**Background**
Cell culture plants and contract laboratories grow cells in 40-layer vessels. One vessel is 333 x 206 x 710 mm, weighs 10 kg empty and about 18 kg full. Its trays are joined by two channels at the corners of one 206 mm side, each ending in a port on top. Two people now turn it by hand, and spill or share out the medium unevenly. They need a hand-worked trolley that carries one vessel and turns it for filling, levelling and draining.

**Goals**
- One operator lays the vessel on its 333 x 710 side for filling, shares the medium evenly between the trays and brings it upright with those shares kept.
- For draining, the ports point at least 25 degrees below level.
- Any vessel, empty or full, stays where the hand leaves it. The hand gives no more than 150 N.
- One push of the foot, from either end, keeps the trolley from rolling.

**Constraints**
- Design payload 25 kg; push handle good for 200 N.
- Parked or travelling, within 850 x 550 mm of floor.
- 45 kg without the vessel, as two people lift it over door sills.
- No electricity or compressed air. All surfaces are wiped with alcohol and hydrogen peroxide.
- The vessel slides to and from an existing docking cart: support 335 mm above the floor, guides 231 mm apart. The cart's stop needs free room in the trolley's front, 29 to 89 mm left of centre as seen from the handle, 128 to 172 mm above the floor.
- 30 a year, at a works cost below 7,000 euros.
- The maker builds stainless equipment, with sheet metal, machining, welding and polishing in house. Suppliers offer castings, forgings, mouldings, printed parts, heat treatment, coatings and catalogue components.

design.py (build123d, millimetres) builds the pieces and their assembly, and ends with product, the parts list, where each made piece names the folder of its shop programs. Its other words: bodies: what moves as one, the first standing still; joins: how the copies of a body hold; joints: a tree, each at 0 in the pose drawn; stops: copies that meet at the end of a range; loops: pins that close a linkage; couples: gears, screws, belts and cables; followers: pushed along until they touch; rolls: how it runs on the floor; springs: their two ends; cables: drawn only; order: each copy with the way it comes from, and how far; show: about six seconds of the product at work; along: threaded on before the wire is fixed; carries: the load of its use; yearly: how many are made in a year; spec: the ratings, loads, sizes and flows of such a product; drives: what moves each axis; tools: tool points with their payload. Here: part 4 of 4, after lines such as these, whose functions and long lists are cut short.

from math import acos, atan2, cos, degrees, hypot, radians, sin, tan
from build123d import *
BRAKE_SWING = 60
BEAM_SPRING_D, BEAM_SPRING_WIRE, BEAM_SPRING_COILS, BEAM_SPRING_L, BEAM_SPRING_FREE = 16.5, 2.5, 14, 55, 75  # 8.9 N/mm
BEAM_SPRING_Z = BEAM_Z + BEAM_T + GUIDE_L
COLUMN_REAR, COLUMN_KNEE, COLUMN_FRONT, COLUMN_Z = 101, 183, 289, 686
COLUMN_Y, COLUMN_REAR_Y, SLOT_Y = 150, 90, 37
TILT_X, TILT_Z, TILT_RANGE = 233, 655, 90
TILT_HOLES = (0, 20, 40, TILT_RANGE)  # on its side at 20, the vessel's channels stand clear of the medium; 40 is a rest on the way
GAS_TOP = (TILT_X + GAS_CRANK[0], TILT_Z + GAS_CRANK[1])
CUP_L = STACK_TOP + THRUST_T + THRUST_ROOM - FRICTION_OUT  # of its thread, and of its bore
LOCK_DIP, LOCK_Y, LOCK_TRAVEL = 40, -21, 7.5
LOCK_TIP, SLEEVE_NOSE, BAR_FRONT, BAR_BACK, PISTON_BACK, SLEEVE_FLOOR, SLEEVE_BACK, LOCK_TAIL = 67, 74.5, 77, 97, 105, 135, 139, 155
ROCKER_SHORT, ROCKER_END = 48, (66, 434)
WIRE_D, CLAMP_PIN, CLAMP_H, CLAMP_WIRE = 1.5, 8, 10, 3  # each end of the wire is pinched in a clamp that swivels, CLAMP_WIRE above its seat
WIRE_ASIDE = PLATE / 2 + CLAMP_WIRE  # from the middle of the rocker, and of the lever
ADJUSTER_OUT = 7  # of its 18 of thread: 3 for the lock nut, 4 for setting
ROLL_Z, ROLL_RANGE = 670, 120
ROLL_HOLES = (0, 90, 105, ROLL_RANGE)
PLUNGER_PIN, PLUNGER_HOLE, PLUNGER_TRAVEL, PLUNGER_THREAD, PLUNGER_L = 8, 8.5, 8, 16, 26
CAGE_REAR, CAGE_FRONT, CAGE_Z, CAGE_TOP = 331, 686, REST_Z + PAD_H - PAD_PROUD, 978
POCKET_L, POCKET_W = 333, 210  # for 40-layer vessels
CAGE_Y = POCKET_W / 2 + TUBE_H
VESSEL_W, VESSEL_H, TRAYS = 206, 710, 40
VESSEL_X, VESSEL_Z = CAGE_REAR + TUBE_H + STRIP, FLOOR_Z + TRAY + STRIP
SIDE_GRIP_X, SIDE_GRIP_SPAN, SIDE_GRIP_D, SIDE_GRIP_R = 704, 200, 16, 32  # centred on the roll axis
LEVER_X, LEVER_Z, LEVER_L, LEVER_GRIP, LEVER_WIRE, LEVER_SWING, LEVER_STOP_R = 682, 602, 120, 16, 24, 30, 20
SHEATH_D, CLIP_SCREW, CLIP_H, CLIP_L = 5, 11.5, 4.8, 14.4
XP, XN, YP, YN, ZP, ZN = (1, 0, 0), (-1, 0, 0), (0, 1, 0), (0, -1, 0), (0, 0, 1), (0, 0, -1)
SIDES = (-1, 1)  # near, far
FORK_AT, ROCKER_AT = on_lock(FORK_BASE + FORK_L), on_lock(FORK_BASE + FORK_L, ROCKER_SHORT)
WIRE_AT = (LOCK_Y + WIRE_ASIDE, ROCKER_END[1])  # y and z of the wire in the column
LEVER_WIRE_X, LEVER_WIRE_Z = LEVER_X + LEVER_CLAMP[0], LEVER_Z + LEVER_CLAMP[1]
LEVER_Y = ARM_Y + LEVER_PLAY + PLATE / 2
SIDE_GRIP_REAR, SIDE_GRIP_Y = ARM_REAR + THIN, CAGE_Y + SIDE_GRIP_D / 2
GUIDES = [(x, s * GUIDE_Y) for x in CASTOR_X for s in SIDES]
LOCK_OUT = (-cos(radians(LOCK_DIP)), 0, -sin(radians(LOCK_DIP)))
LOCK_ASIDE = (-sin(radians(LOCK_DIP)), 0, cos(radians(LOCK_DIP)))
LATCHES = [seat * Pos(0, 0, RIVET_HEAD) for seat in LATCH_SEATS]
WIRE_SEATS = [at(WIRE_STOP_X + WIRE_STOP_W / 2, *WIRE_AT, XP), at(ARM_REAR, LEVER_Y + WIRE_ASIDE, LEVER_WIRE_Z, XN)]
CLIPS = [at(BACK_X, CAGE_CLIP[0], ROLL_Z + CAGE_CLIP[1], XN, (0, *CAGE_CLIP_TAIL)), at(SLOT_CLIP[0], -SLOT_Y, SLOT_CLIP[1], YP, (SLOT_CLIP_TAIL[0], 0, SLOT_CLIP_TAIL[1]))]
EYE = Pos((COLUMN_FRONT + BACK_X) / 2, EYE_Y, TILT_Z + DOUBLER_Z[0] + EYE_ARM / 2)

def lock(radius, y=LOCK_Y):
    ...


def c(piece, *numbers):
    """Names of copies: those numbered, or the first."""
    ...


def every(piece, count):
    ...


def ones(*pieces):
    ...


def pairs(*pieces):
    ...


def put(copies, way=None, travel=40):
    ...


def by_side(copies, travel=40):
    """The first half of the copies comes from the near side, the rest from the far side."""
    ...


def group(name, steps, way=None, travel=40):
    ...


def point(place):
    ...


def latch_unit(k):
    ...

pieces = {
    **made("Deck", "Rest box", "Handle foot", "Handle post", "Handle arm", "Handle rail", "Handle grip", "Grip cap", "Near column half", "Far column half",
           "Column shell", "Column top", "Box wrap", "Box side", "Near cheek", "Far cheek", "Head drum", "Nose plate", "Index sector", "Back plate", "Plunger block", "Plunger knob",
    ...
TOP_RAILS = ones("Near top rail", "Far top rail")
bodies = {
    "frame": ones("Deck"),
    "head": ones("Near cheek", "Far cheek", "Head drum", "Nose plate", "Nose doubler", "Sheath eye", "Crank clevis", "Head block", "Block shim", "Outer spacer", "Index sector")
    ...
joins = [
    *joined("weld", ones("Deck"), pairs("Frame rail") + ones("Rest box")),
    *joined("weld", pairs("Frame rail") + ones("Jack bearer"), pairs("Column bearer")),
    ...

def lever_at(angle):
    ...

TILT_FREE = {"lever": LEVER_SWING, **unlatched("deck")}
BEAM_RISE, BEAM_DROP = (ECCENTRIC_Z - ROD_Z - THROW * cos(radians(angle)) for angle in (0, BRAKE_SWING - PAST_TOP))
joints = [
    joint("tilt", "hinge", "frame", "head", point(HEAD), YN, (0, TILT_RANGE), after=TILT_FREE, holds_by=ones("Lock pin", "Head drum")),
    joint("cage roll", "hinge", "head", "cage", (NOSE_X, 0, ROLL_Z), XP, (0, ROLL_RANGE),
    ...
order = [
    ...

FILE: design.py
    *by_side(every("Seat screw", 4), 15),

    *group("head", [
        put(ones("Head drum")), put(ones("Near cheek"), YN), put(ones("Nose plate"), YP), put(ones("Far cheek"), YP),
        *by_side(pairs("Trunnion bush")),
        *group("block", [
            put(ones("Head block")), put(pairs("Sector dowel"), XP), put(ones("Outer ring", "Inner ring"), XP, 110), put(ones("Outer spacer"), XP, 100),
            *group("spindle", [
                put(ones("Roll spindle")), put(ones("Index sector"), XN, 140), put(c("Outer ring", 2) + c("Inner ring", 2), XN, 120), put(ones("Inner spacer"), XN, 120)], XP, 130),
            put(every("Sector screw", 4), XP), put(ones("Nut collar"), XN), put(ones("Spindle nut"), XN)], XP, 130),
        put(ones("Block shim"), ZN, 130),
        *by_side(every("Block screw", 6)),
        *group("gas spring", [
            put(ones("Gas spring tube", "Gas spring rod")), put(ones("Crank clevis"), XP), put(c("Clevis pin", 2), YP), put(c("Clevis clip", 2), ZN)], ZN, 90),
        *group("doubler", [put(ones("Nose doubler")), put(ones("Sheath eye"), YP)], XP), put(pairs("Clevis screw"), XP)], -Vector(LOCK_OUT), 250),
    *by_side(pairs("Trunnion pin"), 20), *by_side(c("Trunnion pin", 3, 4), 20), *by_side(every("Trunnion screw", 4), 15), *by_side(c("Trunnion screw", 5, 6, 7, 8), 15),
    *[step for k, out, into in ((1, YN, YP), (2, YP, YN)) for step in group(f"friction {k}", [
        put(c("Friction cup", k)), put(c("Cup nut", k), into), *group(f"brake screw {k}", [put(c("Brake screw", k)), put(c("Brake lock nut", k), into)], out, 20),
        *[put(c(piece, k), into, CUP_L + 5) for piece in ("Thrust plate", "Disc stack", "Stack shim", "Friction pad")]], out, 20)],
    put(pairs("Brake hatch"), XP), put(every("Hatch screw", 4), XP),
    # The gas spring is fitted and changed with the head locked at 90 degrees and the seat let down: it is pinned at its free length, then jacked up
    put(ones("Clevis pin"), YP, 60), put(ones("Clevis clip"), XP, 25),
    # With the handle off, the shell slides back and bares gas spring, lock and wire; head and cage stay in place.
    *group("shell", [put(ones("Column shell")), put(ones("Column top"), ZP), put(ones("Box wrap"), XN), *by_side(pairs("Box side"))], XN, 220),
    *by_side(every("Shell screw", 6)),
    *group("handle", [
        put(ones("Handle rail")), *by_side(pairs("Handle post")), put(pairs("Handle foot"), ZN), put(pairs("Handle arm"), ZP), put(ones("Handle grip"), (-1, 0, 1)),
        *by_side(pairs("Grip cap"))], XN, 140),
    *[{"put": c("Handle screw", k, k + 1), "path": [[0, 0, 17], [0, 40 * s, 0]]} for k, s in zip((1, 3), SIDES)],

    *group("cage", [
        *[step for k, post, way in ((1, "Near side post", None), (2, "Far side post", YP)) for step in [
            *([put(c("Cage tie", 2, 3, 4, 5, 6, 7), YP), put(ones("Cage tie"), YP)] if way else []),
            *group(f"cage side {k}", [
                put(c("Sill", k)), put(c("Runner", k), ZN), put(c("Sill cap", k), XN), put(c("Sill nose", k), XP), put(c("Rear post", k) + ones(post), ZP),
                put([TOP_RAILS[k - 1]], ZP), put(c("Post stub", k), ZP),
                *[step for n, out in ((k, ZP), (k + 2, XP)) for step in group(f"socket {n}", [put(c("Socket cap", n)), put(c("Socket sleeve", n), out)], out)]], way)]],
        put(ones("Cage floor"), XP, 360), put(ones("Back plate"), XN), put(ones("Roller post") + pairs("Stop boss"), XN), put(ones("Front tie"), XP), put(ones("Lifting bow"), ZN),
        *by_side(pairs("Transfer guide")), put(ones("Catch pad"), YN), put(ones("Lever arm"), YP), put(ones("Wire lug"), YP),
        *group("side grip", [put(ones("Side grip")), put(pairs("Side grip cap"), XN)], YP),
        put(c("Latch nut", 3, 4, 7, 8), YN), put(c("Latch nut", 5, 6, 9, 10) + pairs("Level nut"), YP),
        put(pairs("Slide strip"), ZP), put(every("Strip screw", 6), ZP), put(every("Strip nut", 6), ZN), put(pairs("Rear pad"), XP),
        *[step for k in (1, 2) for step in group(f"stop bolt {k}", [put(c("Stop bolt", k)), put(c("Stop nut", k), XP)], XN)],
        *group("roller", [put(ones("Roller cup", "Roller ball")), put(ones("Roller nut"), XP)], XN),
        put(ones("Roll stop"), XN), put(ones("Roll stop nut"), XP),
        *group("lever", [put(ones("Release lever")), put(c("Wire clamp", 2), YP), put(c("Clamp clip", 2), XN), put(c("Pinch screw", 2), YP)], YP),
        put(ones("Cross level"), YP), put(pairs("Level screw", "Lever screw"), YP), put(pairs("Lever nut"), YN),
        *group("lever adjuster", [put(c("Wire adjuster", 2)), put(c("Wire nut", 2), XP)], XN),
        put(ones("Clip band", "Clip liner"), XN), put(ones("Clip screw"), XN),
        put(ones("Latch catch"), YN), put(pairs("Catch screw"), YN)], XP, 400),
    put(every("Flange screw", 6), XP),
    *group("plunger", [put(ones("Plunger block")), put(ones("Plunger body", "Plunger pin"), YP), put(ones("Plunger knob"), YP)], YP, 70), put(pairs("Plunger screw"), XP),
    put(ones("Vessel"), XP, 360),
    *group("top bar", [
        put(ones("Top bar")), put(ones("Bow grip"), ZP), put(pairs("Bar pin", "Buffer nut"), ZN),
        *[step for k in (1, 2) for step in group(f"buffer {k}", [put(c("Vessel buffer", k)), put(c("Buffer lock nut", k), ZP)], ZN)],
        *by_side(c("Latch catch", 2, 3)), *by_side(c("Catch screw", 3, 4, 5, 6))], ZP),
    *group("front bar", [
        put(ones("Front bar")), put(c("Bow grip", 2), XP), put(c("Bar pin", 3, 4), XN), put(ones("Front pad"), XN),
        *by_side(c("Latch catch", 4, 5)), *by_side(c("Catch screw", 7, 8, 9, 10))], XP),
    *[step for k, place in enumerate(LATCHES, 1) for step in (
        {"put": latch_unit(k), "path": [list(place.x_axis.direction * 2), list(place.z_axis.direction * 30)]},
        put(c("Latch screw", 2 * k - 1, 2 * k), place.z_axis.direction))],
]


def in_clip(body, clip):
    return [[body, point(clip * Pos(0, s * CLIP_L / 2, CLIP_H)), list(clip.y_axis.direction)] for s in SIDES]


# The sheath's service loop is 635 +-10 long between its clips. As the cage rolls, it draws the sheath through the eye and lays it round the sector,
# so that the loop leaves the head at one place in every pose, clear of both stop bolts.
SHEATH = [
    ["cage", point(WIRE_SEATS[1] * Pos(0, 0, ADJUSTER_OUT + 4)), XN],
    ["cage", [CAGE_REAR + 65, CAGE_Y + 27, LEVER_WIRE_Z + 8], XN],
    ["cage", [CAGE_REAR, CAGE_Y + 4, LEVER_WIRE_Z + 1], [-5, -6, -2]],
    *in_clip("cage", CLIPS[0]),
    ["cage", point(CLIPS[0] * Pos(3, 25, CLIP_H + 2)), [-1, -3, -3]],
    ["head", point(EYE * Pos(6, -3, 0)), [-2, -3, -8]],
    ["frame", [326, 114, 340], [1, 0, -10]],
    ["frame", [322, 42, 253], [-1, -4, 0]],
    ["frame", [COLUMN_FRONT, CLIP_H - SLOT_Y, 320], [-4, -1, 10]],
    *in_clip("frame", CLIPS[1]),
    ["frame", point(WIRE_SEATS[0] * Pos(0, 0, ADJUSTER_OUT + 4)), XN],
]

product = {
    "name": "Multilayer flask handling manipulator",
    "yearly": 30,
    "pieces": pieces,
    "bodies": bodies,
    "joins": joins,
    "joints": joints,
    "drives": [],  # both axes are moved by hand, the tilt with the help of the gas spring
    "stops": [
        {"joint": "tilt", "at": 0, "between": c("Cage tie", 7) + ones("Adjuster bolt")},
        {"joint": "tilt", "at": TILT_RANGE, "between": ones("Far cheek") + c("Trunnion pin", 4)},
        *[{"joint": "cage roll", "at": end, "between": ones("Roll stop", "Index sector")} for end in (0, ROLL_RANGE)],
        *[{"joint": "brake", "at": end, "between": ones("Brake pedal", "Pedal stop")} for end in (0, BRAKE_SWING)],
        {"joint": "top bar", "at": 0, "between": ones("Top bar", "Socket cap")},
        {"joint": "front bar", "at": 0, "between": ones("Front bar") + c("Socket cap", 3)},
        *[{"joint": "lever", "at": end, "between": ones("Release lever") + c("Lever screw", 2)} for end in (0, LEVER_SWING)],
    ],
    "loops": [
        {"between": ["gas spring tube", "head"], "at": [GAS_TOP[0], 0, GAS_TOP[1]], "axis": YP},
        {"between": ["rocker", "lock pin"], "type": "slot", "at": [FORK_AT[0], LOCK_Y, FORK_AT[1]], "axis": YP, "along": LOCK_ASIDE},
    ],
    "followers": [{"joint": f"{end} beam", "between": c("Tappet", k) + c("Brake eccentric", k), "toward": 1} for k, end in ((1, "rear"), (2, "front"))],
    "couples": [{"follows": "rocker", "drive": "lever", "ratio": degrees(atan2(LOCK_TRAVEL, ROCKER_SHORT)) / LEVER_SWING, "cable": True}],
    "springs": [
        {"copy": "Lock spring-1", "from": ["lock pin", point(lock(PISTON_BACK))], "to": ["frame", point(lock(SLEEVE_FLOOR))]},
        *[{"copy": f"Beam spring-{k}", "from": ["rear beam" if k < 3 else "front beam", [x, y, BEAM_SPRING_Z]], "to": ["frame", [x, y, BEAM_SPRING_Z + BEAM_SPRING_L]]}
          for k, (x, y) in enumerate(GUIDES, 1)],
    ],
    "rolls": {"along": XP, "wheels": [[f"{side} {end.lower()} wheel", f"{end} wheel-{k}"] for k, side in ((1, "near"), (2, "far")) for end in ("Rear", "Front")]},

    # There is no supply, motor or sensor. The only cable is the tilt lock's release wire, in its sheath between the two adjusters.
    "cables": [
        {"d": SHEATH_D, "finish": "black plastic", "through": SHEATH},
        {"d": WIRE_D, "finish": "stainless steel", "through": [
            *[[body, [LEVER_WIRE_X - x, LEVER_Y + WIRE_ASIDE, LEVER_WIRE_Z], XN] for body, x in (("lever", 0), ("lever clamp", 20))], *SHEATH,
            *[[body, [ROCKER_END[0] + x, *WIRE_AT], XN] for body, x in (("rocker clamp", 20), ("rocker", 0))]]},
    ],
    "order": order,
    "show": [
        {"move": {"roll": 120}, "seconds": 0.6},
        {"move": {"brake": BRAKE_SWING, "deck latch": 60, "deck bail": 53}, "seconds": 0.3},
        {"move": {**TILT_FREE, **lever_at(LEVER_SWING)}, "seconds": 0.3},
        {"move": {"tilt": TILT_RANGE}, "seconds": 1.3},
        {"move": {**lever_at(0), "knob": PLUNGER_TRAVEL}, "seconds": 0.2},
        {"move": {"cage roll": ROLL_HOLES[1]}, "seconds": 1.1},
        {"move": {**lever_at(LEVER_SWING), "knob": 0}, "seconds": 0.2},
        {"move": {"tilt": 0}, "seconds": 1.3},
        {"move": lever_at(0), "seconds": 0.4},
        {"move": lever_at(LEVER_SWING), "seconds": 0.2},
        {"move": {"tilt": TILT_HOLES[1]}, "seconds": 0.4},
        {"move": lever_at(0), "seconds": 0.2},
    ],
    "tools": [{"on": "Cage floor-1", "at": [VESSEL_X + POCKET_L / 2, 0, VESSEL_Z + VESSEL_H / 2], "payload_kg": 25}],
    "carries": [{"on": pairs("Slide strip"), "newtons": 250}],
    "spec": {
        "size": [750, 420, None],
        "grams": 45000,
        "work": [
            {"drive": "lever", "by": "hand", "out": "lock pin", "travel": LOCK_TRAVEL, "newtons": 120},  # its spring, and its friction under a full cage
            {"drive": "brake", "by": "foot", "out": "front beam", "travel": BEAM_DROP, "newtons": 300},
        ],
        "loads": [
            {"joint": "tilt", "newton_metres": 95},
            {"joint": "cage roll", "newton_metres": 50},  # a full cage on its side, lifted by one bow alone
            {"on": "Handle grip-1", "newtons": 200, "way": XP},
            {"on": "Side grip-1", "newtons": 150, "way": YP, "at": [SIDE_GRIP_X, SIDE_GRIP_Y, ROLL_Z]},  # the lift of a full cage on its side, where the cage's y points up
        ],
    },
}
